Hand-over after the visit to a firm that hires out parcel-sorting lines.

They need double-acting air cylinders that push parcel carriages to and fro and also brake them at both ends, because the carriages' guides have no stops. They buy them in pairs, 300 pairs a year. The two units of a pair work independently, side by side. The lines move from site to site, run two shifts in dusty, unheated halls (-5 to 50 °C), and are set up by whoever is on duty.

Each cylinder must:
- have 63 mm bore and 200 mm stroke, and give 1,400 N both ways at 0.5 MPa, before friction;
- drive 5 to 19 kg at up to 3 m/s on 0.5 MPa. Their exhaust throttles hold at least 0.2 MPa in the emptying side at full load and speed;
- meet its end at 0.3 m/s or less and rebound no more than 5 mm;
- stand a supply of 1.0 MPa, used for slow pushing;
- be set for the load from above with hand tools, with nothing that can fly out if someone turns too far;
- let the depot clean whatever sets the braking without unbolting the cylinder;
- weigh at most 5.5 kg, and measure at most 580 mm from rod tip to rear end, drawn in.

It must fit what they have:
- rod lines 99 mm apart and 40 mm above a flat bed;
- mounting plates, front or rear, with a 52 mm register (h9) and four M10 screws on a 60 mm square;
- a coupling threaded M18 x 1.5, with the rod tip 80 mm ahead of the front mounting face when drawn in;
- R1/2 air fittings, both ports facing up, in line within 3 degrees;
- magnetic position switches that strap round the body.

## Design

**What the brief comes down to**

The push is easy and the stop is hard. At 3 m/s, 19 kg of load and about 1.5 kg of rod and piston carry ½ x 20.5 x 3² = 92 J. The supply also keeps driving while the load is braked. That work and the braking distance decide most of the design.

**1. Rod: 20 mm**

The bore gives 3,117 mm². Less a 20 mm rod, 2,803 mm² remain, or 1,401 N at 0.5 MPa. A 22 mm rod would leave 1,368 N and miss the target. As a pin-ended column over the whole extended length of 716 mm, the 20 mm rod buckles at π² x 210,000 x 7,854 / 716² = 32 kN, ten times the 3.1 kN push at 1.0 MPa.

At full stroke the bush and the piston's wear ring are 126 mm apart, and the tip is 274 mm ahead of the bush. A side load at the tip would reach the bush threefold, so the carriage must stay on its own guide.

**2. Stopping: a long air cushion inside**

Shock absorbers on the guides would be one more thing for each crew to fit and set. I brake with trapped air instead. An 80 mm ring on each side of the piston enters a seal and closes the main way out over the last 72 mm.

- Energy: 92 J + 0.5 MPa x 3,117 mm² x 0.072 m = 204 J.
- Mean pressure on the 2,665 mm² round the ring: 204 J / (2,665 mm² x 0.072 m) = 1.06 MPa.

A 40 mm ring would save length but work over only about 32 mm, and the mean would rise to 1.7 MPa. I estimate peaks of up to 2.9 MPa with the long ring and build for 3.3 MPa. In the same ratio to the mean, the short ring's peaks would reach about 4.6 MPa.

**3. Letting the trapped air out: relief valve and small bleed**

A needle alone lets the air compress like a spring and throw the load back. A relief valve spreads the braking over the stroke. It must not be too generous, though: held at 0.8 MPa, the cushion takes 153 J, and the load strikes at about 2.2 m/s.

- **Opening:** the poppet lifts 1.5 mm and uncovers four windows 4.5 mm wide by 1.4 mm, or 25 mm². Above that flow the pressure rises.
- **Balance:** the poppet shuts and is sealed on the same 7.95 mm diameter, so pressure in the port doesn't shift the setting.
- **Spring:** 1.2 mm wire, 12 coils, 16 N/mm. Compressed 4 mm it gives 64 N on 49.6 mm², so the valve opens at about 1.3 MPa. One turn changes that by 0.32 MPa, and the range is 0.24 to 2.0 MPa.
- **Bleed:** a notch of 1.6 x 1.1 mm stays open in the seat, so the piston creeps home after the valve shuts. Each lift blows it clean.

The adjusting screw has a flange between the valve's guide and its collar. It stops after 2.25 turns in or 3.25 out and can't leave the collar. Seat, guide and collar stack in one stepped hole and come out from above, with the cylinder still bolted down.

Forced against its upper stop, the screw tries to unscrew the collar. 100 N on the 70 mm arm of its 4 mm key makes 7 N m, more than the collar's 4 N m of tightening. So an M3 x 4 set screw stands in the joint, half in the collar and half in the cover. At 8 mm from the axis it takes 7 / 0.008 = 875 N. Less the thread's grooves, it bears on about 1.2 x 4 mm of either, at 182 MPa, against a yield of about 250 MPa for both metals.

**4. Getting away again**

The cushion seal floats 1 mm in its groove. Trapped air presses it on its plain back and closes it. Supply air lifts it to its notched side and passes round it. Grooves in the bumper then let air reach the whole piston.

With the ring out, the narrowest main way is the seal's 23.5 mm lip round the rod, about 120 mm². At 3 m/s it passes 8.4 l/s at 70 m/s, so it doesn't choke the stroke.

**5. Body: tube screwed to two square covers**

Tie rods are the usual answer. On the 60 mm square they would share the corners with the M10 mounting screws, and M8 rods would stand only 3.5 mm off the tube, which leaves no room for a switch beneath them. A bare round tube takes a strap anywhere, and the two tubes are 29 mm apart.

Covers 80 mm square rest on the bed with the rod at 40 mm and leave 19 mm between units. The valves stand on top. The two covers are of opposite hand, so that both adjusters lie on the same side of the ports.

- **Tube wall:** 3.4 mm, but 1.78 mm at the thread relief. There 3.3 MPa x 33.15 / 1.775 gives 62 MPa of hoop stress, against a yield of about 170 MPa for 6063-T6.
- **Tube threads:** M66 x 1.5. The peak pulls with 3.3 MPa x 3,452 mm² = 11.4 kN. A torque of 160 N m preloads with 160 / (0.2 x 0.066) = 12.1 kN.
- **Ports in line:** each tube is faced to suit its own two covers. 0.042 mm off the face turns a cover by 10 degrees. The torque window of 160 to 230 N m does the rest.

**6. Piston joint**

The rear cushion ring screws on the rod's M14 x 1.5 tail and clamps piston and front ring against a shoulder. A cap screw locked in the ring takes the key. 60 N m gives about 21 kN, against 3.3 MPa x 2,665 mm² = 8.8 kN from the cushion. The clamp puts 168 MPa on the tail's 125 mm². The joint is made for good.

**7. Making 600 cylinders a year**

- **Covers:** aluminium 6061-T6, sawn, turned, milled and drilled. Casting dies don't suit 600 of each hand, and pores would leak. Steel blocks would weigh 3.8 kg each. Both air drillings start inside the cylinder, so they need no plugs.
- **Tube:** drawn 6063-T6, ends turned and threaded, honed, hard anodised.
- **Rod and cushion rings:** C45, turned, ground and hard chromed for the seals.
- **Piston:** 6061-T6, its three grooves cut in one chucking.
- **Cushion spacers, valve seats, poppets:** turned stainless 303.
- **Valve guides and collars:** turned brass. Adjusting screws are free-cutting steel. Collars and screws are nickel plated.
- **Cushion seals and bumpers:** moulded TPU, since their lips and notches are hard to cut in soft material.
- **Wear ring:** turned acetal, slit.
- **Valve spring:** coiled from spring steel wire.
- **Bought:** sintered bronze bush, nitrile seals and O-rings, split magnet ring, nuts, cap screw, set screws, label.

Nothing is electric. Hoses go to the two ports, tapped Rp1/2 for R1/2 fittings.

**8. Assembly and service**

1. Screw tube and covers together dry, read the missing angle, face the tube, allowing for the coat's growth, then anodise it. Keep the three as a set. Stack each valve's seat, guide and collar dry in its cover at 4 N m, mill a flat-ended 2.5 mm hole across the joint of collar and cover, square to the collar's slot, as a drill would wander into the softer metal. Tap it M3 and clean all out. These parts stay with their cover.
2. Press in the bush and fit the rod seal. Fold the cushion seals into the spacers and press these into the covers. Fit the tube gaskets.
3. Drop in valve seat, guide with poppet, and spring. Run the adjusting screw into the collar from below, screw the collar down to about 4 N m with thread locker, so that its half of the M3 hole meets the cover's. Add the set screw with weak thread locker, then the lock nut.
4. Dress the piston, stack it on the rod between its rings and tighten to 60 N m with thread locker.
5. Screw the tube on the head cover with thread locker and slide the piston in. The relaxed seal, 64.2 mm, clears the 64.6 mm thread crests.
6. Screw on the rod cover with thread locker and tighten cover against cover to 160 to 230 N m, ports in line.
7. Leak test, set and lock the valves, fit rod nut and label.

To clean a valve, vent the air, take off the lock nut, take out the set screw with a 1.5 mm key and unscrew the collar. It goes back until the halves of the set screw's hole meet. Piston seals need the tube opened at the depot.

**9. Check against the brief**

- Bore 63 mm, stroke 200 mm: met.
- 1,400 N both ways: met, 1,401 N back and 1,558 N out.
- 5 to 19 kg at 3 m/s, landing at 0.3 m/s or less, rebound up to 5 mm: to be tested. I estimate up to 0.2 m/s, and 3 mm with 5 kg. Drawing in against 0.2 MPa, (1,401 - 623) N x 0.128 m leaves 100 J for the 92 J of 3 m/s, so friction above about 57 N would miss that speed and has to be measured.
- 1.0 MPa supply: met by calculation. It pulls the tube threads with 3.5 kN, against 12.1 kN of preload.
- Setting from above with hand tools: met, with a 4 mm key and a 14 mm spanner.
- Nothing flies out: met by calculation. The adjusting screw can't leave the collar, and the set screw keeps the collar from turning with it, up to the 7 N m of a hard pull on the key.
- Valve cleaned in place: not met yet. All its parts come out from above, but the collar's 1 mm slot must first break the thread locker. The slot yields at about 10 N m, which medium locker can exceed, so it needs a weaker locker or a deeper slot.
- 5.5 kg: met by estimate, 4.8 kg.
- 580 mm: met, 516 mm.
- Rod lines, mounting, coupling, fittings, switch strap: met, with 99 and 40 mm, 52 mm h9 and M10 on 60 mm at both ends, M18 x 1.5 with its tip at 80 mm, Rp1/2, and a bare tube.
- Ports within 3 degrees: to be checked on each set.
- Dust and -5 to 50 °C: not met yet for dust, to be tested for temperature. The rod seal has a wiping lip, but the adjusting screws' vents open upward and need dust caps that breathe, which aren't in the model yet.
- Two shifts: not shown. Wear and fatigue have to be worked out from the buyer's strokes per day.

Also open before release:
- The band of good settings is narrow. A quarter turn too far in may give about 5 mm of rebound. Crews need setting marks and a table of turns per load.
- Below 0.2 MPa of back pressure the full load hits the bumper hard. I must ask the buyer whether the throttles can be locked.
- At 160 N m the tube threads have only 6% of preload in hand, less than friction may vary. Preload must be measured, and the lower torque raised if it falls short.
- At the highest setting and full lift the valve spring reaches about 1,210 MPa, close to its limit. Its fatigue life must be calculated, and the wire or the range changed if need be.

Weak spots I accept:
- A tube can't be swapped without refitting it to its covers.
- With a new valve seat, guide or collar the halves of the set screw's hole may no longer meet. The depot must then mill and tap a new one.

design.py (build123d, millimetres) builds the pieces and their assembly, and ends with product, the parts list, where each made piece names the folder of its shop programs. Its other words: bodies: what moves as one, the first standing still; joins: how the copies of a body hold; joints: a tree, each at 0 in the pose drawn; holds_by: the pair that keeps a setting, or hand, or load; flexible: thin and springy; stops: copies that meet at the end of a range; springs: their two ends; order: each copy with the way it comes from, and how far; show: about six seconds of the product at work; yearly: how many are made in a year; spec: the ratings, loads, sizes and flows of such a product; drives: what moves each axis; tools: tool points with their payload; tolerances: datums, sizes and fits that matter, by piece. Part 1 of 2:

FILE: design.py
"""Two high power pneumatic cylinders, 63 bore x 200 stroke, with long air cushions and relief valves."""
from math import cos, hypot, pi, radians, sin, tan

from build123d import *


# ---- Ratings
BORE = 63
STROKE = 200
WORKING_MPA, HIGHEST_MPA = 0.5, 1.0
CUSHION_PEAK_MPA = 3.3  # what the cushion is built for; the full energy is braked at 1.8 to 2.9, as the back pressure is high or low
TOP_SPEED = 3000
PAYLOAD_KG = 19
UNIT_GRAMS = 4800
UNIT_PITCH = 99

# ---- Fits, on the diameter, and lead-ins
SLIP, RUN, BUSH_PRESS, SPACER_PRESS = 0.03, 0.05, 0.05, 0.08
CHROMED = 0.08  # f8 once 25 microns of chrome are on
ANODISED = 0.04  # off the pilots, which are ISO 286 h9 once the coat is on
PLATED = 0.05  # off a fine thread's flanks, which are 6g once the nickel is on
LEAD, SMALL_LEAD = 0.5, 0.3
SEAL_LEAD_ANGLE = 20
DRILL_POINT, JIG_DRILL_POINT = 140, 118

# ---- Tube
TUBE_D = 69.85
TUBE_L = 274
TUBE_THREAD, TUBE_PITCH, TUBE_CORE_D = 66, 1.5, 64.6  # M66 x 1.5; its crests clear the fitted piston seal
SPIGOT_UNDER, TUBE_OVER = 0.15, 0.1  # on the thread's diameters, for ISO 965 6g in 6H
FIT_STOCK = 0.2  # on one end, which is faced to suit the tube's own two covers, so that they are tight with their ports in line
COVER_NM = (160, 230)  # cover against cover; within this torque they are turned into line
TUBE_MOUTH_D, TUBE_MOUTH_L = 66.3, 3.6  # seat of the tube gasket
TUBE_LIP_D, TUBE_LIP_ANGLE = 67.1, 30  # lead-in, wider than the fitted gasket
TUBE_THREAD_END, TUBE_RELIEF_END = 14, 17

# ---- Covers: z runs outward from the face that meets the tube, y is up
SIDE, BLOCK_L, EDGE = 80, 76, 1
NOSE_D, NOSE_L = 52, 25
REAR_PILOT_L = 10  # centres a rear flange
MOUNT_SQUARE, MOUNT_THREAD, MOUNT_PITCH = 60, 10, 1.5  # 4 x M10 for a foot or flange
MOUNT_THREAD_L, MOUNT_DRILL_L = 18, 23
PORT_Z = 60
PORT_THREAD, PORT_PITCH = 20.955, 1.814  # Rp1/2 to ISO 7-1, which takes the same R1/2 fittings as the tapered Rc1/2
PORT_THREAD_L = 21  # 15 of full thread for the longest R1/2, and the tap's lead
PORT_DRILL, PORT_MOUTH = 18.5, 23.5
SPIGOT_L = 13
SPIGOT_LAND_D, SPIGOT_LAND_L = 66.2, 1  # keeps the gasket off the tube's lead-in
GASKET_GROOVE_D, GASKET_GROOVE_W = 63.9, 2.5  # also the thread's relief
SPACER_SEAT_D, SEAT_TO_VALVE = 38, 18  # the seat ends equally far from the valve in both covers, which so share one drill jig
FUNNEL_ANGLE = 22  # floor of the spacer's seat; the valve's outlet is drilled square to it
RECESS_D, RECESS_END = 28, 70
THROAT_D, THROAT_L = 21, 2  # shoulder behind the bush
BUSH_D, BUSH_L = 24, 20  # ISO 2795 bush 20 x 24 x 20
WIPER_MOUTH_D, WIPER_MOUTH_L = 24.2, 2
ROD_SEAL_D, ROD_SEAL_W, ROD_SEAL_GROOVE_W = 28, 5, 5.5

# ---- Air ways of the cushion; each overruns the valve's axis
PASSAGE_D, PASSAGE_X, PASSAGE_Y, PASSAGE_OVERRUN = 7, 19.5, 13, 4  # from the tube to below the valve's seat
OUTLET_D, OUTLET_X, OUTLET_Y, OUTLET_OVERRUN = 7, 5, 16, 1  # from the recess to above the valve's seat
OUTLET_RUN_IN = 5  # its drill grazes the foot of the spacer's seat

# ---- Relief valve: seat, guide and collar, stacked in a stepped hole; depths run down from the port face
VALVE_X = 13
ROD_VALVE_Z, HEAD_VALVE_Z = 18, 14
VALVE_THREAD_L, VALVE_CORE_L = 8.5, 10
VALVE_BORE, VALVE_MOUTH_D, VALVE_MOUTH_ANGLE = 14, 14.8, 30
INLET_D, INLET_DEPTH = 12, 26.5
COLLAR_THREAD, COLLAR_PITCH, COLLAR_THREAD_L = 16, 1, 6  # M16 x 1, flush under the lock nut
COLLAR_SKIRT_D, COLLAR_ROOM_D, COLLAR_NUT_L = 13.8, 12, 4.5
COLLAR_SLOT_W, COLLAR_SLOT_DEPTH = 2, 1  # for a forked driver, 4 N m
SET_THREAD, SET_PITCH, SET_L, SET_SINK, SET_KEY, SET_KEY_L = 3, 0.5, 4, 0.3, 1.5, 1.5  # M3 x 4, half in the collar and half in the cover: locks the collar
SET_THREAD_L, SET_CORE_L = 4.5, 5.5  # milled with a flat floor, as a drill would wander into the softer metal
GUIDE_L, GUIDE_RIM_L, GUIDE_FOOT_D = 9, 3, 10.5
GUIDE_BORE, GUIDE_LIP_D = 8, 6.6  # the lip stops the poppet, whatever the setting
WINDOWS, WINDOW_W, WINDOW_H = 4, 4.5, 3  # 25 square mm are open at full lift
VALVE_GASKET_GROOVE, POPPET_SEAL_GROOVE = (6.8, 1.4, 12.4), (4.1, 1.4, 9.6)  # (start, width, root diameter): 20% and 17% of squeeze
SEAT_D, SEAT_RIM_D, SEAT_ANGLE, SEAT_L = 7.2, 8.3, 60, 2.5
ORIFICE_W, ORIFICE_DEPTH = 1.6, 1.2  # the fixed bleed is a notch in the seat, blown clean at each lift
POPPET_L, POPPET_FLOOR, POPPET_LIFT = 6.1, 1, 1.5  # the lift also limits the spring's travel
POPPET_TIP_D, POPPET_ANGLE = 2, 75  # blunter than the seat, so that it shuts on its sealed diameter
SPRING_D, SPRING_WIRE, SPRING_COILS = 6, 1.2, 12  # 16 N/mm, 0.32 MPa a turn
SPRING_FREE, SPRING_FITTED = 27, 23  # 64 N: the valve opens at 1.28 MPa, the setting for the full load at 0.24 MPa of back pressure
ADJUSTER_THREAD, ADJUSTER_PITCH = 10, 1  # M10 x 1
ADJUSTER_PROUD, ADJUSTER_LEAD = 8, 0.7
FLANGE_D, FLANGE_L = 11.5, 1  # stops the adjuster on the guide and under the collar
ADJUSTER_RELIEF_D, ADJUSTER_RELIEF_L = 8.6, 1.5
SOCKET_AF, SOCKET_L = 4, 3  # for an ISO 2936 key
SPRING_POCKET_D, VENT_D = 6.3, 1.5
TURNS_IN, TURNS_OUT = 2.25, 3.25  # from stop to stop the valve opens at 2.0 to 0.24 MPa
LOCK_NUT_AF, LOCK_NUT_L, LOCK_NUT_TURN = 14, 4, 20

# ---- Piston rod: z runs from its tip to its tail
ROD_D, ROD_OUT = 20, 80
ROD_THREAD, ROD_PITCH, ROD_THREAD_L, ROD_END_L = 18, 1.5, 32, 35  # M18 x 1.5
FLATS_AF, FLATS_L = 18, 9
ROD_NUT_AF, ROD_NUT_L, ROD_NUT_Z, ROD_NUT_TURN = 24, 8, 14, -15
STEM_D, STEM_PILOT_L = 15, 6  # centres both cushion rings and the piston
TAIL_THREAD, TAIL_PITCH, TAIL_THREAD_L, TAIL_L = 14, 1.5, 18, 21  # M14 x 1.5

# ---- Cushion rings, spacers and seals
RING_D, RING_L, RING_TIP_D, RING_TAPER_L = 24, 80, 21, 6
RING_PILOT_L, RING_THREAD_END, RING_DRILL_L = 11, 30, 35
CAP_THREAD, CAP_PITCH, CAP_L, CAP_HEAD_D, CAP_HEAD_L, CAP_KEY, CAP_KEY_L = 10, 1.5, 16, 16, 10, 8, 5.5  # ISO 4762 M10 x 16, 12.9
CAP_SINK_D, CAP_SINK_L, CAP_THREAD_END, CAP_DRILL_L = 17, 10.5, 31, 35
SPACER_D, SPACER_L, SPACER_SPIGOT_L = 62.6, 7, 7
SPACER_BORE, SPACER_LAND_L, SPACER_EXIT_D = 25, 1, 27  # a short, close land backs the cushion seal
GALLERY_D, GALLERY_L = 41, 2.5  # a ring of air behind the spacer, which so needs no clocking
SPACER_HOLES, SPACER_HOLE_D, SPACER_HOLE_R = 6, 4, 27.5
CUSHION_GROOVE_D, CUSHION_GROOVE_W, CUSHION_GROOVE_Z = 34, 6, 1.5
SPACER_MOUTH_D = 30  # the cushion seal is folded in through it
CUSHION_SEAL_D, CUSHION_SEAL_ROOT, CUSHION_SEAL_L = 33.3, 30.5, 5
CUSHION_HEEL_D, CUSHION_HEEL_L = 24.6, 2  # clear of the cushion ring
CUSHION_LIP_D, CUSHION_LIP_T, CUSHION_LIP_Z = 23.5, 0.7, 4.2
CUSHION_HOLLOW_D, CUSHION_NOTCH_DEPTH = 28, 1.5
NOTCHES, NOTCH_W, NOTCH_DEPTH = 6, 6, 1  # air ways in cushion seals and bumpers
DRAFT = 1

# ---- Piston: z runs from its front hub to its rear one; grooves are (start, width, root diameter)
PISTON_D = 62.2
HUB_D, HUB_L, NECK_D, NECK_L = 24, 4, 22, 2
MAGNET_GROOVE = (6.5, 5, 52)
SEAL_GROOVE = (14, 4, 53)
WEAR_GROOVE = (20, 8, 59.8)
PISTON_GASKET_D, PISTON_GASKET_L = 17.4, 2
BUMPER_D = 54
MAGNET_D, MAGNET_GAP = 61.5, 0.5
PISTON_SEAL_H, PISTON_SEAL_W = 5.6, 3.3  # 64.2 across on the piston
WEAR_RING_T, WEAR_RING_GAP, SIDE_PLAY = 1.5, 2, 0.2

# ---- O-rings as (bore, cord), and the label
TUBE_GASKET, PISTON_GASKET, POPPET_SEAL, VALVE_GASKET = (63.5, 1.5), (15, 1.5), (7.8, 1), (12, 1)
LABEL_Y, LABEL_L, LABEL_W, LABEL_R, LABEL_T, LABEL_TURN = 182, 36, 18, 2, 0.1, -4

# ---- Sizes that follow
AXIS_HEIGHT = SIDE / 2
PISTON_L = TUBE_L - 2 * (SPIGOT_L + SPACER_L) - STROKE
PISTON_Y = BLOCK_L + SPIGOT_L + SPACER_L + STROKE
SHOULDER_Z = ROD_OUT + PISTON_Y - RING_L
ROD_L = SHOULDER_Z + RING_L + PISTON_L + STEM_PILOT_L + TAIL_L
NOSE_END = BLOCK_L + NOSE_L
PILOT_D = NOSE_D - ANODISED
BUSH_Z = RECESS_END + THROAT_L
MOUNT_CORE_D, VALVE_CORE_D = MOUNT_THREAD - MOUNT_PITCH, COLLAR_THREAD - COLLAR_PITCH
GASKET_GROOVE_END = SPIGOT_LAND_L + GASKET_GROOVE_W
POPPET_D = GUIDE_BORE - RUN
POPPET_SINK = round((SEAT_RIM_D - POPPET_D) / 2 / tan(radians(SEAT_ANGLE)), 2)
GUIDE_BORE_L = POPPET_L - POPPET_SINK + POPPET_LIFT
COLLAR_ROOM_L = FLANGE_L + (TURNS_IN + TURNS_OUT) * ADJUSTER_PITCH
COLLAR_L = COLLAR_NUT_L + COLLAR_ROOM_L
SEAT_DEPTH = COLLAR_L + GUIDE_L
VALVE_DEPTH = SEAT_DEPTH + SEAT_L
POPPET_DEPTH = SEAT_DEPTH + POPPET_SINK
SPRING_DEPTH = POPPET_DEPTH - POPPET_FLOOR
ADJUSTER_DEPTH = COLLAR_L - TURNS_IN * ADJUSTER_PITCH
ADJUSTER_L = ADJUSTER_DEPTH + ADJUSTER_PROUD
SPRING_POCKET_L = SPRING_FITTED - (SPRING_DEPTH - ADJUSTER_DEPTH)
PISTON_AREA = pi * BORE**2 / 4
ROD_VALVE, HEAD_VALVE = (1, ROD_VALVE_Z), (-1, HEAD_VALVE_Z)  # (hand, place): both adjusters lie on one side
UP = (Align.CENTER, Align.CENTER, Align.MIN)


def half_section(*corners):
    """The sketch of a body of revolution about z, from its corners as (diameter, z)."""
    with BuildSketch(Plane.XZ) as section:
        with BuildLine():
            Polyline([(d / 2, z) for d, z in corners], close=True)
        make_face()
    return section.sketch


def band(inner, outer, start, width):
    """The half section of a plain ring or groove."""
    return half_section((inner, start), (outer, start), (outer, start + width), (inner, start + width))


def taper_length(large, small, angle):
    """Length of a cone between two diameters, at that angle to its axis."""
    return (large - small) / 2 / tan(radians(angle))


def point_length(d, angle=DRILL_POINT):
    return taper_length(d, 0, angle / 2)


def set_screw_hole():
    """The half section of the tapped hole across the joint of collar and cover; z runs down from their top."""
    core = SET_THREAD - SET_PITCH
    return half_section(
        (0, 0), (SET_THREAD, 0), (SET_THREAD, SET_THREAD_L), (core, SET_THREAD_L), (core, SET_CORE_L), (0, SET_CORE_L))


def funnel_z(d, valve_z):
    """Where the floor of the spacer's seat has that diameter."""
    return valve_z - SEAT_TO_VALVE + taper_length(SPACER_SEAT_D, d, 90 - FUNNEL_ANGLE)


def air_ways(hand, valve_z):
    """Cushion passage and valve outlet of a cover, each as (start, direction, diameter, length)."""
    slant = Vector(0, sin(radians(FUNNEL_ANGLE)), cos(radians(FUNNEL_ANGLE)))
    passage = Vector(hand * PASSAGE_X, PASSAGE_Y, -SPIGOT_L)
    outlet = Vector(hand * OUTLET_X, OUTLET_Y, funnel_z(2 * hypot(OUTLET_X, OUTLET_Y), valve_z))
    return [
        (passage, Vector(0, 0, 1), PASSAGE_D, SPIGOT_L + valve_z + PASSAGE_OVERRUN),
        (outlet - slant * OUTLET_RUN_IN, slant, OUTLET_D, OUTLET_RUN_IN + (valve_z - outlet.Z) / slant.Z + OUTLET_OVERRUN),
    ]


def cover_body(pilot_length, hand, valve_z):
    """What both covers share: block, pilot, tube spigot, recess, port, valve bore, air ways and mounting holes."""
    with BuildPart() as cover:
        # Square block, chamfered on all twelve edges
        with BuildSketch():
            outline = Rectangle(SIDE, SIDE)
            chamfer(outline.vertices(), EDGE)
        extrude(amount=BLOCK_L)
        for side_view in (Plane.XZ, Plane.YZ):
            with BuildSketch(side_view):
                outline = Rectangle(SIDE, BLOCK_L, align=(Align.CENTER, Align.MIN))
                chamfer(outline.vertices(), EDGE)
            extrude(amount=SIDE, both=True, mode=Mode.INTERSECT)
        # Pilot on the outer face
        end = BLOCK_L + pilot_length
        revolve(half_section((0, BLOCK_L), (PILOT_D, BLOCK_L), (PILOT_D, end - EDGE), (PILOT_D - 2 * EDGE, end), (0, end)), Axis.Z)
        # Threaded spigot, with the gasket's groove at its root
        revolve(half_section(
            (0, 0), (SPIGOT_LAND_D, 0), (SPIGOT_LAND_D, -SPIGOT_LAND_L), (GASKET_GROOVE_D, -SPIGOT_LAND_L),
            (GASKET_GROOVE_D, -GASKET_GROOVE_END), (TUBE_THREAD, -GASKET_GROOVE_END),
            (TUBE_THREAD, EDGE - SPIGOT_L), (TUBE_THREAD - 2 * EDGE, -SPIGOT_L), (0, -SPIGOT_L)), Axis.Z)
        # Spacer's seat and the recess for the cushion ring
        revolve(half_section(
            (0, -SPIGOT_L), (SPACER_SEAT_D + 2 * LEAD, -SPIGOT_L), (SPACER_SEAT_D, LEAD - SPIGOT_L),
            (SPACER_SEAT_D, funnel_z(SPACER_SEAT_D, valve_z)), (RECESS_D, funnel_z(RECESS_D, valve_z)), (RECESS_D, RECESS_END),
            (0, RECESS_END)), Axis.Z, mode=Mode.SUBTRACT)
        # Port
        port = Plane((0, SIDE / 2, PORT_Z), x_dir=(1, 0, 0), z_dir=(0, -1, 0))
        revolve(port * half_section(
            (0, 0), (PORT_MOUTH, 0), (PORT_THREAD, taper_length(PORT_MOUTH, PORT_THREAD, 45)), (PORT_THREAD, PORT_THREAD_L),
            (PORT_DRILL, PORT_THREAD_L), (PORT_DRILL, SIDE / 2), (0, SIDE / 2)), Axis(port.origin, port.z_dir), mode=Mode.SUBTRACT)
        # Valve's hole: thread, lead-in, bore for guide and seat, and the inlet under the seat
        valve = Plane((hand * VALVE_X, SIDE / 2, valve_z), x_dir=(0, 0, 1), z_dir=(0, -1, 0))
        revolve(valve * half_section(
            (0, 0), (COLLAR_THREAD, 0), (COLLAR_THREAD, VALVE_THREAD_L), (VALVE_CORE_D, VALVE_THREAD_L), (VALVE_CORE_D, VALVE_CORE_L),
            (VALVE_MOUTH_D, VALVE_CORE_L), (VALVE_BORE, VALVE_CORE_L + taper_length(VALVE_MOUTH_D, VALVE_BORE, VALVE_MOUTH_ANGLE)),
            (VALVE_BORE, VALVE_DEPTH), (INLET_D, VALVE_DEPTH), (INLET_D, INLET_DEPTH),
            (0, INLET_DEPTH + point_length(INLET_D))), Axis(valve.origin, valve.z_dir), mode=Mode.SUBTRACT)
        # The cover's half of the set screw's hole, milled with the collar in place
        rim = Plane((hand * (VALVE_X + COLLAR_THREAD / 2), SIDE / 2, valve_z), x_dir=(-hand, 0, 0), z_dir=(0, -1, 0))
        revolve(rim * set_screw_hole(), Axis(rim.origin, rim.z_dir), mode=Mode.SUBTRACT)
        # Air ways, each begun a little ahead of its face
        for start, direction, d, length in air_ways(hand, valve_z):
            revolve(Plane(start, z_dir=direction) * half_section(
                (0, -d), (d, -d), (d, length), (0, length + point_length(d, JIG_DRILL_POINT))), Axis(start, direction), mode=Mode.SUBTRACT)
        # Mounting holes
        mounting_hole = revolve(half_section(
            (0, 0), (MOUNT_THREAD + 2 * SMALL_LEAD, 0), (MOUNT_THREAD, -SMALL_LEAD), (MOUNT_THREAD, -MOUNT_THREAD_L), (MOUNT_CORE_D, -MOUNT_THREAD_L),
            (MOUNT_CORE_D, -MOUNT_DRILL_L), (0, -MOUNT_DRILL_L - point_length(MOUNT_CORE_D))), Axis.Z, mode=Mode.PRIVATE)
        with Locations((0, 0, BLOCK_L)), GridLocations(MOUNT_SQUARE, MOUNT_SQUARE, 2, 2):
            add(mounting_hole, mode=Mode.SUBTRACT)
    return cover.part


def make_rod_cover():
    groove_z = NOSE_END - WIPER_MOUTH_L - ROD_SEAL_GROOVE_W
    with BuildPart() as cover:
        add(cover_body(NOSE_L, *ROD_VALVE))
        # Throat, bush seat and the wiper's mouth
        revolve(half_section(
            (0, RECESS_END), (THROAT_D, RECESS_END), (THROAT_D, BUSH_Z), (BUSH_D, BUSH_Z), (BUSH_D, groove_z - LEAD),
            (WIPER_MOUTH_D, groove_z), (WIPER_MOUTH_D, NOSE_END - SMALL_LEAD), (WIPER_MOUTH_D + 2 * SMALL_LEAD, NOSE_END),
            (0, NOSE_END)), Axis.Z, mode=Mode.SUBTRACT)
        # Rod seal's groove
        revolve(band(0, ROD_SEAL_D, groove_z, ROD_SEAL_GROOVE_W), Axis.Z, mode=Mode.SUBTRACT)
    return cover.part


def make_head_cover():
    with BuildPart() as cover:
        add(cover_body(REAR_PILOT_L, *HEAD_VALVE))
    return cover.part


def make_tube():
    with BuildPart() as tube:
        revolve(band(BORE, TUBE_D, 0, TUBE_L), Axis.Z)
        chamfer(tube.edges().filter_by(GeomType.CIRCLE).group_by(SortBy.RADIUS)[-1], SMALL_LEAD)
        # Each end: gasket seat, thread, relief and the lead-in for the piston seal
        end = revolve(half_section(
            (0, 0), (TUBE_LIP_D, 0), (TUBE_MOUTH_D, taper_length(TUBE_LIP_D, TUBE_MOUTH_D, TUBE_LIP_ANGLE)), (TUBE_MOUTH_D, TUBE_MOUTH_L),
            (TUBE_THREAD, TUBE_MOUTH_L), (TUBE_THREAD, TUBE_THREAD_END), (TUBE_MOUTH_D, TUBE_THREAD_END), (TUBE_MOUTH_D, TUBE_RELIEF_END),
            (BORE, TUBE_RELIEF_END + taper_length(TUBE_MOUTH_D, BORE, SEAL_LEAD_ANGLE)), (0, TUBE_RELIEF_END)), Axis.Z, mode=Mode.SUBTRACT)
        mirror(end, Plane.XY.offset(TUBE_L / 2), mode=Mode.SUBTRACT)
    return tube.part


def make_piston_rod():
    d, stem = ROD_D - CHROMED, STEM_D - SLIP
    with BuildPart() as rod:
        revolve(half_section(
            (0, 0), (ROD_THREAD - 2 * ROD_PITCH, 0), (ROD_THREAD, ROD_PITCH), (ROD_THREAD, ROD_END_L),
            (d, ROD_END_L + taper_length(d, ROD_THREAD, SEAL_LEAD_ANGLE)), (d, SHOULDER_Z), (stem, SHOULDER_Z),
            (stem, ROD_L - TAIL_L - taper_length(stem, TAIL_THREAD, SEAL_LEAD_ANGLE)), (TAIL_THREAD, ROD_L - TAIL_L),
            (TAIL_THREAD, ROD_L - EDGE), (TAIL_THREAD - 2 * EDGE, ROD_L), (0, ROD_L)), Axis.Z)
        # Spanner flats
        with Locations((0, 0, ROD_END_L)), PolarLocations(FLATS_AF / 2, 2):
            Box(ROD_D, ROD_D, FLATS_L, align=(Align.MIN, Align.CENTER, Align.MIN), mode=Mode.SUBTRACT)
    return rod.part


def make_piston():
    with BuildPart() as piston:
        with Locations((0, 0, HUB_L)):
            Cylinder(PISTON_D / 2, PISTON_L - 2 * HUB_L, align=UP)
        chamfer(piston.edges().filter_by(GeomType.CIRCLE), LEAD)
        # Hubs, necked to hold the bumpers
        Cylinder(HUB_D / 2, PISTON_L, align=UP)
        for start in (HUB_L - NECK_L, PISTON_L - HUB_L):
            revolve(band(NECK_D, BORE, start, NECK_L), Axis.Z, mode=Mode.SUBTRACT)
        for start, width, root in (MAGNET_GROOVE, SEAL_GROOVE, WEAR_GROOVE):
            revolve(band(root, BORE, start, width), Axis.Z, mode=Mode.SUBTRACT)
        # Bore, with the gasket's seat at the front
        revolve(half_section(
            (0, 0), (PISTON_GASKET_D, 0), (PISTON_GASKET_D, PISTON_GASKET_L), (STEM_D + 2 * SMALL_LEAD, PISTON_GASKET_L),
            (STEM_D, PISTON_GASKET_L + SMALL_LEAD), (STEM_D, PISTON_L), (0, PISTON_L)), Axis.Z, mode=Mode.SUBTRACT)
        ends = piston.edges().filter_by(GeomType.CIRCLE).group_by(Axis.Z)
        chamfer(ends[0] + ends[-1], SMALL_LEAD)
    return piston.part


def cushion_ring_section():
    """A cushion ring from the face that meets the piston to its tapered tip."""
    d = RING_D - CHROMED
    return half_section((0, 0), (d - 2 * SMALL_LEAD, 0), (d, SMALL_LEAD), (d, RING_L - RING_TAPER_L), (RING_TIP_D, RING_L), (0, RING_L))


def make_front_cushion_ring():
    with BuildPart() as ring:
        revolve(cushion_ring_section(), Axis.Z)
        Hole(STEM_D / 2)
        chamfer(ring.edges().filter_by(GeomType.CIRCLE).group_by(SortBy.RADIUS)[0], LEAD)
    return ring.part


def make_rear_cushion_ring():
    tail_core, cap_core = TAIL_THREAD - TAIL_PITCH, round(CAP_THREAD - CAP_PITCH, 1)
    with BuildPart() as ring:
        revolve(cushion_ring_section(), Axis.Z)
        # Pilot bore and thread for the rod's tail: the ring clamps piston and front ring against the rod's shoulder
        revolve(half_section(
            (0, 0), (STEM_D + 2 * LEAD, 0), (STEM_D, LEAD), (STEM_D, RING_PILOT_L), (TAIL_THREAD, RING_PILOT_L),
            (TAIL_THREAD, RING_THREAD_END), (tail_core, RING_THREAD_END), (tail_core, RING_DRILL_L),
            (0, RING_DRILL_L + point_length(tail_core))), Axis.Z, mode=Mode.SUBTRACT)
        # Sunk seat of the cap screw by which the ring is tightened for good: 60 N m, which clamps the piston with 21 kN
        revolve(Plane((0, 0, RING_L), x_dir=(1, 0, 0), z_dir=(0, 0, -1)) * half_section(
            (0, 0), (CAP_SINK_D + 2 * LEAD, 0), (CAP_SINK_D, LEAD), (CAP_SINK_D, CAP_SINK_L), (CAP_THREAD, CAP_SINK_L),
            (CAP_THREAD, CAP_THREAD_END), (cap_core, CAP_THREAD_END), (cap_core, CAP_DRILL_L),
            (0, CAP_DRILL_L + point_length(cap_core))), Axis.Z, mode=Mode.SUBTRACT)
    return ring.part


def make_cushion_spacer():
    """z runs from the face on which the bumper lands into the cover."""
    spigot, end = SPACER_SEAT_D + SPACER_PRESS, SPACER_L + SPACER_SPIGOT_L
    with BuildPart() as spacer:
        revolve(half_section(
            (SPACER_MOUTH_D, 0), (SPACER_D, 0), (SPACER_D, SPACER_L - GALLERY_L), (GALLERY_D, SPACER_L - GALLERY_L),
            (GALLERY_D, SPACER_L), (spigot, SPACER_L), (spigot, end - LEAD), (spigot - 2 * LEAD, end), (SPACER_EXIT_D, end),
            (SPACER_BORE, CUSHION_GROOVE_Z + CUSHION_GROOVE_W + SPACER_LAND_L),
            (SPACER_BORE, CUSHION_GROOVE_Z), (SPACER_MOUTH_D, CUSHION_GROOVE_Z)), Axis.Z)
        chamfer(spacer.edges().filter_by(GeomType.CIRCLE).group_by(Axis.Z)[0], LEAD)
        revolve(band(0, CUSHION_GROOVE_D, CUSHION_GROOVE_Z, CUSHION_GROOVE_W), Axis.Z, mode=Mode.SUBTRACT)
        with PolarLocations(SPACER_HOLE_R, SPACER_HOLES):
            Hole(SPACER_HOLE_D / 2)
    return spacer.part


def make_cushion_seal():
    """A floating check seal: trapped air seats its plain back; the supply lifts it and passes round it through the notches."""
    lean, tip = 2 * CUSHION_SEAL_L * tan(radians(DRAFT)), CUSHION_LIP_Z + SMALL_LEAD
    with BuildPart() as seal:
        # Heel and rim
        revolve(half_section(
            (CUSHION_HEEL_D, 0), (CUSHION_SEAL_D, 0), (CUSHION_SEAL_D - lean, CUSHION_SEAL_L), (CUSHION_HOLLOW_D + lean, CUSHION_SEAL_L),
            (CUSHION_HOLLOW_D, CUSHION_HEEL_L), (CUSHION_HEEL_D, CUSHION_HEEL_L)), Axis.Z)
        with Locations((0, 0, CUSHION_SEAL_L - CUSHION_NOTCH_DEPTH)), PolarLocations(CUSHION_SEAL_D / 2, NOTCHES):
            Box(CUSHION_SEAL_D / 2, NOTCH_W, CUSHION_NOTCH_DEPTH, align=UP, mode=Mode.SUBTRACT)
        # Flutes round the rim, between the ribs that centre it
        with BuildSketch(), PolarLocations(CUSHION_SEAL_ROOT / 2 + NOTCH_W, NOTCHES):
            Circle(NOTCH_W)
        extrude(amount=CUSHION_SEAL_L, taper=-DRAFT, mode=Mode.SUBTRACT)
        # Thin lip, which alone touches the cushion ring and points into the trapped air
        revolve(half_section(
            (CUSHION_HEEL_D, 0), (CUSHION_HEEL_D + 2 * CUSHION_LIP_T, CUSHION_HEEL_L), (CUSHION_LIP_D + 2 * CUSHION_LIP_T, tip),
            (CUSHION_LIP_D + SMALL_LEAD, tip), (CUSHION_LIP_D, CUSHION_LIP_Z)), Axis.Z)
    return seal.part


def make_bumper():
    """Buttons into the neck of the piston's hub; its grooves let air reach the whole piston at the end of the stroke."""
    lean, clear = 2 * HUB_L * tan(radians(DRAFT)), HUB_D + 2 * LEAD
    with BuildPart() as bumper:
        revolve(half_section(
            (NECK_D, 0), (BUMPER_D, 0), (BUMPER_D - lean, HUB_L), (clear, HUB_L), (clear, NECK_L), (NECK_D, NECK_L)), Axis.Z)
        with Locations((0, 0, HUB_L - NOTCH_DEPTH)), PolarLocations(BUMPER_D / 3, NOTCHES):
            Box(BUMPER_D / 2, NOTCH_W, NOTCH_DEPTH, align=UP, mode=Mode.SUBTRACT)
    return bumper.part


def make_wear_ring():
    _, width, root = WEAR_GROOVE
    with BuildPart() as ring:
        revolve(band(root, root + 2 * WEAR_RING_T, 0, width - SIDE_PLAY), Axis.Z)
        with Locations((root / 2, 0, 0)):
            Box(4 * WEAR_RING_T, WEAR_RING_GAP, width, align=UP, mode=Mode.SUBTRACT)
    return ring.part


def make_valve_seat():
    with BuildPart() as seat:
        revolve(half_section(
            (SEAT_D, 0), (VALVE_BORE - SLIP, 0), (VALVE_BORE - SLIP, SEAT_L), (SEAT_RIM_D, SEAT_L),
            (SEAT_D, SEAT_L - taper_length(SEAT_RIM_D, SEAT_D, SEAT_ANGLE))), Axis.Z)
        chamfer(seat.edges().filter_by(GeomType.CIRCLE).group_by(Axis.Z)[0], SMALL_LEAD)
        # Fixed orifice
        with Locations((0, 0, SEAT_L)):
            Box(VALVE_BORE, ORIFICE_W, ORIFICE_DEPTH, align=(Align.MIN, Align.CENTER, Align.MAX), mode=Mode.SUBTRACT)
    return seat.part


def make_valve_guide():
    """Stands on the seat, guides the poppet and ends its lift; the air leaves through the windows in its foot."""
    rim = VALVE_BORE - SLIP
    with BuildPart() as guide:
        revolve(half_section(
            (GUIDE_BORE + 2 * SMALL_LEAD, 0), (GUIDE_FOOT_D, 0), (GUIDE_FOOT_D, WINDOW_H), (rim, GUIDE_L - GUIDE_RIM_L), (rim, GUIDE_L),
            (GUIDE_LIP_D, GUIDE_L), (GUIDE_LIP_D, GUIDE_BORE_L), (GUIDE_BORE, GUIDE_BORE_L), (GUIDE_BORE, SMALL_LEAD)), Axis.Z)
        chamfer(guide.edges().filter_by(GeomType.CIRCLE).group_by(Axis.Z)[-1].sort_by(SortBy.RADIUS)[0], SMALL_LEAD)
        start, width, root = VALVE_GASKET_GROOVE
        revolve(band(root, VALVE_BORE, start, width), Axis.Z, mode=Mode.SUBTRACT)
        start, width, root = POPPET_SEAL_GROOVE
        revolve(band(0, root, start, width), Axis.Z, mode=Mode.SUBTRACT)
        with PolarLocations(GUIDE_BORE / 2, WINDOWS):
            Box(GUIDE_BORE / 2, WINDOW_W, WINDOW_H, align=UP, mode=Mode.SUBTRACT)
    return guide.part


def make_valve_collar():
    """Clamps guide and seat, and carries the adjusting screw, whose flange it keeps in."""
    skirt_l, root = COLLAR_L - COLLAR_THREAD_L, COLLAR_THREAD - 2 * ADJUSTER_LEAD
    with BuildPart() as collar:
        revolve(half_section(
            (COLLAR_ROOM_D, 0), (COLLAR_SKIRT_D, 0), (COLLAR_SKIRT_D, skirt_l), (root, skirt_l), (COLLAR_THREAD, skirt_l + ADJUSTER_LEAD),
            (COLLAR_THREAD, COLLAR_L), (ADJUSTER_THREAD, COLLAR_L), (ADJUSTER_THREAD, COLLAR_ROOM_L), (COLLAR_ROOM_D, COLLAR_ROOM_L)), Axis.Z)
        chamfer(collar.edges().filter_by(GeomType.CIRCLE).group_by(Axis.Z)[-1].sort_by(SortBy.RADIUS)[-1], SMALL_LEAD)
        with Locations((0, 0, COLLAR_L - COLLAR_SLOT_DEPTH)):
            Box(COLLAR_SLOT_W, 2 * COLLAR_THREAD, COLLAR_SLOT_DEPTH, align=UP, mode=Mode.SUBTRACT)
        # The collar's half of the set screw's hole
        rim = Plane((COLLAR_THREAD / 2, 0, COLLAR_L), x_dir=(1, 0, 0), z_dir=(0, 0, -1))
        revolve(rim * set_screw_hole(), Axis(rim.origin, rim.z_dir), mode=Mode.SUBTRACT)
    return collar.part


def make_poppet():
    """A cup that shuts and is sealed on one diameter, so that port pressure has no hold on it; z = 0 lies in its shutting edge."""
    top = POPPET_D - 2 * LEAD * tan(radians(SEAL_LEAD_ANGLE))
    tip = -taper_length(POPPET_D, POPPET_TIP_D, POPPET_ANGLE)
    with BuildPart() as poppet:
        revolve(half_section((0, tip), (POPPET_TIP_D, tip), (POPPET_D, 0), (POPPET_D, POPPET_L - LEAD), (top, POPPET_L), (0, POPPET_L)), Axis.Z)
        with Locations((0, 0, POPPET_FLOOR)):
            Cylinder(SPRING_POCKET_D / 2, POPPET_L, align=UP, mode=Mode.SUBTRACT)
    return poppet.part


def make_valve_spring():
    """The room that the coil fills at its fitted length."""
    with BuildPart() as spring:
        revolve(band(SPRING_D - 2 * SPRING_WIRE, SPRING_D, 0, SPRING_FITTED), Axis.Z)
    return spring.part


def make_adjusting_screw():
    with BuildPart() as screw:
        Cylinder(ADJUSTER_THREAD / 2, ADJUSTER_L, align=UP)
        chamfer(screw.edges().filter_by(GeomType.CIRCLE).sort_by(Axis.Z)[-1], ADJUSTER_LEAD)
        Cylinder(FLANGE_D / 2, FLANGE_L, align=UP)
        revolve(band(ADJUSTER_RELIEF_D, FLANGE_D, FLANGE_L, ADJUSTER_RELIEF_L), Axis.Z, mode=Mode.SUBTRACT)
        Cylinder(SPRING_POCKET_D / 2, SPRING_POCKET_L, align=UP, mode=Mode.SUBTRACT)
        with BuildSketch(Plane.XY.offset(ADJUSTER_L)):
            RegularPolygon(SOCKET_AF / 2, 6, major_radius=False)
        extrude(amount=-SOCKET_L, mode=Mode.SUBTRACT)
        Hole(VENT_D / 2)
    return screw.part


# ---- Bought parts
def hex_nut(thread, across_flats, length):
    face, corners = 0.95 * across_flats, across_flats / cos(radians(30)) + LEAD
    bevel = taper_length(corners, face, 60)
    with BuildPart() as nut:
        with BuildSketch():
            RegularPolygon(across_flats / 2, 6, major_radius=False)
        extrude(amount=length)
        revolve(half_section(
            (thread, 0), (face, 0), (corners, bevel), (corners, length - bevel), (face, length), (thread, length)), Axis.Z, mode=Mode.INTERSECT)
    return nut.part


def make_rod_nut():
    return hex_nut(ROD_THREAD, ROD_NUT_AF, ROD_NUT_L)


def make_lock_nut():
    return hex_nut(ADJUSTER_THREAD, LOCK_NUT_AF, LOCK_NUT_L)


def make_set_screw():
    with BuildPart() as screw:
        Cylinder(SET_THREAD / 2, SET_L, align=UP)
        chamfer(screw.edges().filter_by(GeomType.CIRCLE), SET_PITCH / 2)
        with BuildSketch(Plane.XY.offset(SET_L)):
            RegularPolygon(SET_KEY / 2, 6, major_radius=False)
        extrude(amount=-SET_KEY_L, mode=Mode.SUBTRACT)
    return screw.part


def make_cap_screw():
    with BuildPart() as screw:
        revolve(half_section((0, -CAP_L), (CAP_THREAD, -CAP_L), (CAP_THREAD, 0), (CAP_HEAD_D, 0), (CAP_HEAD_D, CAP_HEAD_L), (0, CAP_HEAD_L)), Axis.Z)
        ends = screw.edges().filter_by(GeomType.CIRCLE).group_by(Axis.Z)
        chamfer(ends[0] + ends[-1], CAP_PITCH / 2)
        with BuildSketch(Plane.XY.offset(CAP_HEAD_L)):
            RegularPolygon(CAP_KEY / 2, 6, major_radius=False)
        extrude(amount=-CAP_KEY_L, mode=Mode.SUBTRACT)
    return screw.part


def make_rod_bush():
    with BuildPart() as bush:
        revolve(band(ROD_D, BUSH_D + BUSH_PRESS, 0, BUSH_L), Axis.Z)
        chamfer(bush.edges().filter_by(GeomType.CIRCLE), LEAD)
    return bush.part


def make_rod_seal():
    """A U-ring that opens toward the pressure, with a wiping lip; z = 0 is the heel, which bears on the groove's outer wall."""
    flare, lip, hollow, proud = 0.8, 2.4, 2.5, 0.5
    with BuildPart() as seal:
        revolve(half_section(
            (ROD_D - flare, -ROD_SEAL_W), (ROD_D - flare + lip, -ROD_SEAL_W), ((ROD_D + ROD_SEAL_D) / 2, hollow - ROD_SEAL_W),
            (ROD_SEAL_D + flare - lip, -ROD_SEAL_W), (ROD_SEAL_D + flare, -ROD_SEAL_W), (ROD_SEAL_D - flare, 0), (BUSH_D, 0),
            (BUSH_D - flare, WIPER_MOUTH_L), (ROD_D - flare, WIPER_MOUTH_L + proud), (ROD_D + flare, 0)), Axis.Z)
    return seal.part


def make_piston_seal():
    with BuildPart() as seal:
        with BuildSketch(Plane.XZ), Locations(((SEAL_GROOVE[2] + BORE) / 4, 0)):
            SlotOverall(PISTON_SEAL_H, PISTON_SEAL_W)
        revolve(axis=Axis.Z)
    return seal.part


def make_magnet():
    """Split, so that it opens over the piston's rim."""
    _, width, root = MAGNET_GROOVE
    with BuildPart() as magnet:
        revolve(band(root, MAGNET_D, 0, width - SIDE_PLAY), Axis.Z)
        with Locations((root / 2, 0, 0)):
            Box(root / 2, MAGNET_GAP, width, align=UP, mode=Mode.SUBTRACT)
    return magnet.part


def o_ring(bore, cord):
    with BuildPart() as ring:
        Torus((bore + cord) / 2, cord / 2)
    return ring.part


def make_tube_gasket():
    return o_ring(*TUBE_GASKET)


def make_piston_gasket():
    return o_ring(*PISTON_GASKET)


def make_poppet_seal():
    return o_ring(*POPPET_SEAL)


def make_valve_gasket():
    return o_ring(*VALVE_GASKET)


def make_label():
    with BuildPart() as label:
        with BuildSketch(Plane.XZ):
            RectangleRounded(LABEL_W, LABEL_L, LABEL_R, align=(Align.CENTER, Align.MIN))
        extrude(amount=-TUBE_D)
        revolve(band(TUBE_D, TUBE_D + 2 * LABEL_T, -EDGE, LABEL_L + 2 * EDGE), Axis.Z, mode=Mode.INTERSECT)
    return label.part


# ---- Places: y runs from the rod cover's outer face toward the head cover
def on_axis(x, y, way=1):
    """A place on a unit's axis, its z along way x Y and its y upward."""
    return Plane((x, y, AXIS_HEIGHT), x_dir=(-way, 0, 0), z_dir=(0, way, 0)).location

UNITS = [0, UNIT_PITCH]
FRONTS = [on_axis(x, BLOCK_L, -1) for x in UNITS]
REARS = [on_axis(x, BLOCK_L + TUBE_L) for x in UNITS]
ENDS = [end for pair in zip(FRONTS, REARS) for end in pair]
TIPS = [on_axis(x, -ROD_OUT) for x in UNITS]
PISTONS = [on_axis(x, PISTON_Y) for x in UNITS]
VALVES = [Pos((end * Pos(hand * VALVE_X, SIDE / 2, z)).position) for end, (hand, z) in zip(ENDS, [ROD_VALVE, HEAD_VALVE] * len(UNITS))]
OVER = Rot(0, 180, 0)
SPACER_FACE = Pos(0, 0, -SPIGOT_L - SPACER_L)
BUMPER_SEATS = [Pos(0, 0, HUB_L) * OVER, Pos(0, 0, PISTON_L - HUB_L)]

if __name__ == "__main__":
    rod_cover, head_cover, tube, label = make_rod_cover(), make_head_cover(), make_tube(), make_label()
    bush, rod_seal, tube_gasket = make_rod_bush(), make_rod_seal(), make_tube_gasket()
    spacer, cushion_seal = make_cushion_spacer(), make_cushion_seal()
    rod, rod_nut, cap_screw = make_piston_rod(), make_rod_nut(), make_cap_screw()
    front_ring, rear_ring = make_front_cushion_ring(), make_rear_cushion_ring()
    piston, bumper, magnet, wear_ring = make_piston(), make_bumper(), make_magnet(), make_wear_ring()
    piston_seal, piston_gasket = make_piston_seal(), make_piston_gasket()
    valve_seat, guide, collar = make_valve_seat(), make_valve_guide(), make_valve_collar()
    poppet, poppet_seal, valve_gasket = make_poppet(), make_poppet_seal(), make_valve_gasket()
    spring, adjuster, lock_nut, set_screw = make_valve_spring(), make_adjusting_screw(), make_lock_nut(), make_set_screw()
    assembly = Compound(children=[
        *[at * rod_cover for at in FRONTS],  # Rod cover
        *[at * head_cover for at in REARS],  # Head cover
        *[on_axis(x, BLOCK_L) * tube for x in UNITS],  # Tube
        *[on_axis(x, LABEL_Y) * Rot(0, 0, LABEL_TURN) * label for x in UNITS],  # Label
        *[at * Pos(0, 0, BUSH_Z) * bush for at in FRONTS],  # Rod bush
        *[at * Pos(0, 0, NOSE_END - WIPER_MOUTH_L) * rod_seal for at in FRONTS],  # Rod seal
        *[at * Pos(0, 0, -SPIGOT_LAND_L - GASKET_GROOVE_W / 2) * tube_gasket for at in ENDS],  # Tube gasket
        *[at * SPACER_FACE * spacer for at in ENDS],  # Cushion spacer
        *[at * SPACER_FACE * Pos(0, 0, CUSHION_GROOVE_Z + CUSHION_GROOVE_W) * OVER * cushion_seal for at in ENDS],  # Cushion seal
        *[at * rod for at in TIPS],  # Piston rod
        *[at * Pos(0, 0, ROD_NUT_Z) * Rot(0, 0, ROD_NUT_TURN) * rod_nut for at in TIPS],  # Rod nut
        *[at * piston for at in PISTONS],  # Piston
        *[at * OVER * front_ring for at in PISTONS],  # Front cushion ring
        *[at * Pos(0, 0, PISTON_L) * rear_ring for at in PISTONS],  # Rear cushion ring
        *[at * Pos(0, 0, PISTON_L + RING_L - CAP_SINK_L) * cap_screw for at in PISTONS],  # Cap screw
        *[at * seat * bumper for at in PISTONS for seat in BUMPER_SEATS],  # Bumper
        *[at * Pos(0, 0, MAGNET_GROOVE[0] + SIDE_PLAY / 2) * magnet for at in PISTONS],  # Magnet
        *[at * Pos(0, 0, SEAL_GROOVE[0] + SEAL_GROOVE[1] / 2) * piston_seal for at in PISTONS],  # Piston seal
        *[at * Pos(0, 0, WEAR_GROOVE[0] + SIDE_PLAY / 2) * wear_ring for at in PISTONS],  # Wear ring
        *[at * Pos(0, 0, PISTON_GASKET_L / 2) * piston_gasket for at in PISTONS],  # Piston gasket
        *[at * Pos(0, 0, -VALVE_DEPTH) * valve_seat for at in VALVES],  # Valve seat
        *[at * Pos(0, 0, -SEAT_DEPTH) * guide for at in VALVES],  # Valve guide
        *[at * Pos(0, 0, VALVE_GASKET_GROOVE[0] + VALVE_GASKET_GROOVE[1] / 2 - SEAT_DEPTH) * valve_gasket for at in VALVES],  # Valve gasket
        *[at * Pos(0, 0, -COLLAR_L) * collar for at in VALVES],  # Valve collar
        *[at * Pos(COLLAR_THREAD / 2, 0, -SET_SINK - SET_L) * set_screw for at in VALVES],  # Set screw
        *[at * Pos(0, 0, -POPPET_DEPTH) * poppet for at in VALVES],  # Poppet
        *[at * Pos(0, 0, POPPET_SEAL_GROOVE[0] + POPPET_SEAL_GROOVE[1] / 2 - SEAT_DEPTH) * poppet_seal for at in VALVES],  # Poppet seal
        *[at * Pos(0, 0, -SPRING_DEPTH) * spring for at in VALVES],  # Valve spring
        *[at * Pos(0, 0, -ADJUSTER_DEPTH) * adjuster for at in VALVES],  # Adjusting screw
        *[at * Rot(0, 0, LOCK_NUT_TURN) * lock_nut for at in VALVES],  # Lock nut
    ])


# ---- How it moves and goes together
FORWARD, BACK, ABOVE, BELOW = [0, -1, 0], [0, 1, 0], [0, 0, 1], [0, 0, -1]
NUMBERED_UNITS = list(enumerate(UNITS, 1))
NUMBERED_VALVES = list(enumerate(VALVES, 1))
ROD_GROUP = ["Piston rod", "Rod nut", "Piston", "Front cushion ring", "Rear cushion ring", "Cap screw", "Magnet", "Piston seal", "Wear ring", "Piston gasket"]


def spot(place, x=0, y=0, z=0):
    return [round(v, 3) for v in (place * Pos(x, y, z)).position]


def both_ends(n):
    return 2 * n - 1, 2 * n


def cover_of(end):
    """Odd ends are rod covers, even ones head covers."""
    return f"{'Rod' if end % 2 else 'Head'} cover-{(end + 1) // 2}"


def thread(male, d, pitch, start, end):
    return {"male": male, "d": d, "pitch": pitch, "from": [0, 0, start], "to": [0, 0, end]}


def cover_threads(hand, valve_z):
    return [
        thread(True, TUBE_THREAD, TUBE_PITCH, -SPIGOT_L, -GASKET_GROOVE_END),
        {"male": False, "d": COLLAR_THREAD, "pitch": COLLAR_PITCH, "from": [hand * VALVE_X, SIDE / 2, valve_z], "to": [hand * VALVE_X, SIDE / 2 - VALVE_THREAD_L, valve_z]},
        {"male": False, "d": SET_THREAD, "pitch": SET_PITCH, "from": [hand * (VALVE_X + COLLAR_THREAD / 2), SIDE / 2, valve_z],
         "to": [hand * (VALVE_X + COLLAR_THREAD / 2), SIDE / 2 - SET_THREAD_L, valve_z]},
        {"male": False, "d": PORT_THREAD, "pitch": PORT_PITCH, "from": [0, SIDE / 2, PORT_Z], "to": [0, SIDE / 2 - PORT_THREAD_L, PORT_Z]},
    ]


def fit(d, z, size):
    """The ISO 286 class of the round face that has this diameter at z."""
    return {"at": [d / 2, 0, z], "size": size}


def cover_fits(pilot_length):
    return [fit(SPACER_SEAT_D, SPACER_SPIGOT_L / 2 - SPIGOT_L, "H7"), fit(PILOT_D, BLOCK_L + pilot_length / 2, "js8")]


def valve_joints(end, at):
    line = {"at": spot(at), "axis": ABOVE}
    slackened = 360 * (TURNS_IN + 1)
    return [
        {"name": f"relief {end}", "type": "slide", "on": "frame", "moves": f"poppet {end}", **line, "range": [0, POPPET_LIFT]},
        {"name": f"setting {end}", "type": "screw", "on": "frame", "moves": f"adjuster {end}", **line, "pitch": ADJUSTER_PITCH,
         "range": [-360 * TURNS_IN, 360 * TURNS_OUT], "after": {f"lock {end}": slackened}, "holds_by": [f"Lock nut-{end}", f"Valve collar-{end}"]},
        {"name": f"lock {end}", "type": "screw", "on": f"adjuster {end}", "moves": f"lock nut {end}", **line, "pitch": ADJUSTER_PITCH, "range": [0, slackened]},
    ]


def air_flows(end, at):
    """From the port to the tube in mid-stroke, and out of the shut cushion through the lifted relief valve."""
    stroke, port = f"stroke {(end + 1) // 2}.slide", spot(at, y=SIDE / 2 - EDGE, z=PORT_Z)
    tube = spot(at * SPACER_FACE, y=(RING_D + BORE) / 4, z=-RING_L / 8)
    cushioning = STROKE - RING_L / 2 if end % 2 else RING_L / 2
    return [
        {"of": "air", "bar": 10 * HIGHEST_MPA, "in": port, "out": tube, "open": {stroke: STROKE / 2}},
        {"of": "air", "bar": 10 * CUSHION_PEAK_MPA, "in": tube, "out": port, "open": {stroke: cushioning, f"relief {end}": POPPET_LIFT}},
    ]


def put(copy, way, travel):
    return {"put": [copy], "from": way, "travel": travel}


def cover_steps(end, inside):
    """Spacer, gasket and relief valve of one cover; inside is the way to its tube."""
    return [
        {"group": f"spacer {end}", "steps": [{"put": [f"Cushion spacer-{end}"]}, put(f"Cushion seal-{end}", inside, 15)]},
        put(f"@spacer {end}", inside, 20),
        put(f"Tube gasket-{end}", inside, 30),
        {"group": f"guide {end}", "steps": [
            {"put": [f"Valve guide-{end}"]}, put(f"Valve gasket-{end}", ABOVE, 10), put(f"Poppet seal-{end}", BELOW, 10), put(f"Poppet-{end}", BELOW, 10)]},
        {"group": f"collar {end}", "steps": [{"put": [f"Valve collar-{end}"]}, put(f"Adjusting screw-{end}", BELOW, 25)]},
        *[put(copy, ABOVE, 35) for copy in (f"Valve seat-{end}", f"@guide {end}", f"Valve spring-{end}", f"@collar {end}", f"Set screw-{end}", f"Lock nut-{end}")],
    ]


def unit_steps(n):
    front, rear = both_ends(n)
    return [
        {"put": [f"Head cover-{n}"]} if n == 1 else put(f"Head cover-{n}", ABOVE, 100),
        *cover_steps(rear, FORWARD),
        put(f"Tube-{n}", FORWARD, 30),
        {"group": f"rod group {n}", "steps": [
            {"put": [f"Piston rod-{n}"]},
            put(f"Front cushion ring-{n}", BACK, 150),
            {"group": f"piston group {n}", "steps": [
                {"put": [f"Piston-{n}"]},
                put(f"Piston seal-{n}", BACK, 30), put(f"Magnet-{n}", FORWARD, 20), put(f"Wear ring-{n}", BACK, 20),
                put(f"Bumper-{front}", FORWARD, 10), put(f"Bumper-{rear}", BACK, 10), put(f"Piston gasket-{n}", FORWARD, 10)]},
            put(f"@piston group {n}", BACK, 70),
            {"group": f"rear ring {n}", "steps": [{"put": [f"Rear cushion ring-{n}"]}, put(f"Cap screw-{n}", BACK, 30)]},
            put(f"@rear ring {n}", BACK, 35)]},
        put(f"@rod group {n}", FORWARD, 350),
        {"group": f"front end {n}", "steps": [
            {"put": [f"Rod cover-{n}"]}, put(f"Rod bush-{n}", FORWARD, 40), put(f"Rod seal-{n}", FORWARD, 15), *cover_steps(front, BACK)]},
        put(f"@front end {n}", FORWARD, 190),
        put(f"Rod nut-{n}", FORWARD, 30),
        put(f"Label-{n}", ABOVE, 20),
    ]


def cushioned_stroke(*goals):
    """Each (unit, goal): a fast run until the cushion ring enters the spacer, then braking while the relief valve blows."""
    run = {f"stroke {n}.slide": goal - RING_L if goal else RING_L for n, goal in goals}
    land = {f"stroke {n}.slide": goal for n, goal in goals}
    valves = [f"relief {both_ends(n)[goal == 0]}" for n, goal in goals]
    return [
        {"move": run, "seconds": 0.35, "steady": True},
        {"move": land | dict.fromkeys(valves, POPPET_LIFT), "seconds": 0.6, "steady": True},
        {"move": dict.fromkeys(valves, 0), "seconds": 0.25},
    ]


product = {
    "name": "High power pneumatic cylinders RHC 63 x 200, a pair",
    "yearly": 300,  # pairs: a special series, built to order
    "pieces": {
        "Rod cover": {"folder": "rod_cover", "material": "aluminium 6061-T6", "finish": "anodised aluminium", "threads": cover_threads(*ROD_VALVE)},
        "Head cover": {"folder": "head_cover", "material": "aluminium 6061-T6", "finish": "anodised aluminium", "threads": cover_threads(*HEAD_VALVE)},
        "Tube": {"folder": "tube", "material": "aluminium 6063-T6", "finish": "anodised aluminium", "threads": [
            thread(False, TUBE_THREAD, TUBE_PITCH, TUBE_MOUTH_L, TUBE_THREAD_END),
            thread(False, TUBE_THREAD, TUBE_PITCH, TUBE_L - TUBE_MOUTH_L, TUBE_L - TUBE_THREAD_END)]},
        "Piston rod": {"folder": "piston_rod", "material": "steel C45", "finish": "chrome", "threads": [
            thread(True, ROD_THREAD, ROD_PITCH, 0, ROD_THREAD_L), thread(True, TAIL_THREAD, TAIL_PITCH, ROD_L, ROD_L - TAIL_THREAD_L)]},
        "Piston": {"folder": "piston", "material": "aluminium 6061-T6", "finish": "aluminium"},
        "Front cushion ring": {"folder": "front_cushion_ring", "material": "steel C45", "finish": "chrome"},
        "Rear cushion ring": {"folder": "rear_cushion_ring", "material": "steel C45", "finish": "chrome", "threads": [
            thread(False, TAIL_THREAD, TAIL_PITCH, RING_PILOT_L, RING_THREAD_END),
            thread(False, CAP_THREAD, CAP_PITCH, RING_L - CAP_SINK_L, RING_L - CAP_THREAD_END)]},
        "Cushion spacer": {"folder": "cushion_spacer", "material": "stainless steel 303", "finish": "stainless steel"},
        "Cushion seal": {"folder": "cushion_seal", "material": "TPU", "finish": "#2f6f9f plastic"},
        "Bumper": {"folder": "bumper", "material": "TPU", "finish": "#d8b45a plastic"},
        "Wear ring": {"folder": "wear_ring", "material": "acetal (POM)", "finish": "white plastic", "flexible": True},
        "Valve seat": {"folder": "valve_seat", "material": "stainless steel 303", "finish": "stainless steel"},
        "Valve guide": {"folder": "valve_guide", "material": "brass C360", "finish": "brass"},
        "Valve collar": {"folder": "valve_collar", "material": "brass C360", "finish": "nickel", "threads": [
            thread(True, COLLAR_THREAD, COLLAR_PITCH, COLLAR_L - COLLAR_THREAD_L, COLLAR_L),
            thread(False, ADJUSTER_THREAD, ADJUSTER_PITCH, COLLAR_ROOM_L, COLLAR_L),
            {"male": False, "d": SET_THREAD, "pitch": SET_PITCH, "from": [COLLAR_THREAD / 2, 0, COLLAR_L], "to": [COLLAR_THREAD / 2, 0, COLLAR_L - SET_THREAD_L]}]},
        "Poppet": {"folder": "poppet", "material": "stainless steel 303", "finish": "stainless steel"},
        "Valve spring": {"folder": "valve_spring", "material": "spring steel", "finish": "blackened steel"},
        "Adjusting screw": {"folder": "adjusting_screw", "material": "free-cutting steel 11SMnPb30", "finish": "nickel", "threads": [
            thread(True, ADJUSTER_THREAD, ADJUSTER_PITCH, FLANGE_L + ADJUSTER_RELIEF_L, ADJUSTER_L)]},
        "Lock nut": {"bought": f"thin hexagon nut M10x1, {LOCK_NUT_AF} across flats", "material": "steel", "finish": "nickel", "grams": 3, "threads": [
            thread(False, ADJUSTER_THREAD, ADJUSTER_PITCH, 0, LOCK_NUT_L)]},
        "Rod nut": {"bought": f"thin hexagon nut M18x1.5, {ROD_NUT_AF} across flats", "material": "steel", "finish": "zinc steel", "grams": 17, "threads": [
            thread(False, ROD_THREAD, ROD_PITCH, 0, ROD_NUT_L)]},
        "Cap screw": {"bought": f"ISO4762 M{CAP_THREAD}x{CAP_L}"},
        "Set screw": {"bought": f"hexagon socket set screw M{SET_THREAD}x{SET_L}, flat point", "material": "steel", "finish": "zinc steel", "grams": 0.2, "threads": [
            thread(True, SET_THREAD, SET_PITCH, 0, SET_L)]},
        "Rod bush": {"bought": "oil-filled sintered bronze bush 20 x 24 x 20, ISO 2795", "material": "sintered bronze", "finish": "bronze", "grams": 19},
        "Rod seal": {"bought": "pneumatic rod lip seal with wiper 20 x 28 x 5, NBR, 3 m/s", "material": "rubber NBR", "finish": "black rubber", "grams": 2},
        "Piston seal": {"bought": "double-acting pneumatic piston seal for a 63 x 53 x 4 groove, NBR, 3 m/s", "material": "rubber NBR", "finish": "black rubber", "grams": 4},
        "Magnet": {"bought": "split rubber-bonded magnet ring for a 63 piston", "material": "rubber NBR", "finish": "brown rubber", "grams": 14},  # filled with ferrite
        "Tube gasket": {"bought": "ORING {}x{}".format(*TUBE_GASKET), "material": "rubber NBR"},
        "Piston gasket": {"bought": "ORING {}x{}".format(*PISTON_GASKET), "material": "rubber NBR"},
        "Poppet seal": {"bought": "ORING {}x{}".format(*POPPET_SEAL), "material": "rubber NBR"},
        "Valve gasket": {"bought": "ORING {}x{}".format(*VALVE_GASKET), "material": "rubber NBR"},
        "Label": {"bought": "self-adhesive silver polyester label 36 x 18", "material": "PET", "finish": "#c9cacf plastic", "grams": 0.1},
    },
    "tolerances": {
        "Rod cover": {"features": [*cover_fits(NOSE_L), fit(BUSH_D, BUSH_Z + BUSH_L / 2, "H7")]},
        "Head cover": {"features": cover_fits(REAR_PILOT_L)},
        "Cushion spacer": {"features": [fit(SPACER_SEAT_D + SPACER_PRESS, SPACER_L + SPACER_SPIGOT_L / 2, "js7")]},
        "Valve guide": {"features": [fit(POPPET_SEAL_GROOVE[2], POPPET_SEAL_GROOVE[0] + POPPET_SEAL_GROOVE[1] / 2, "H9")]},
    },
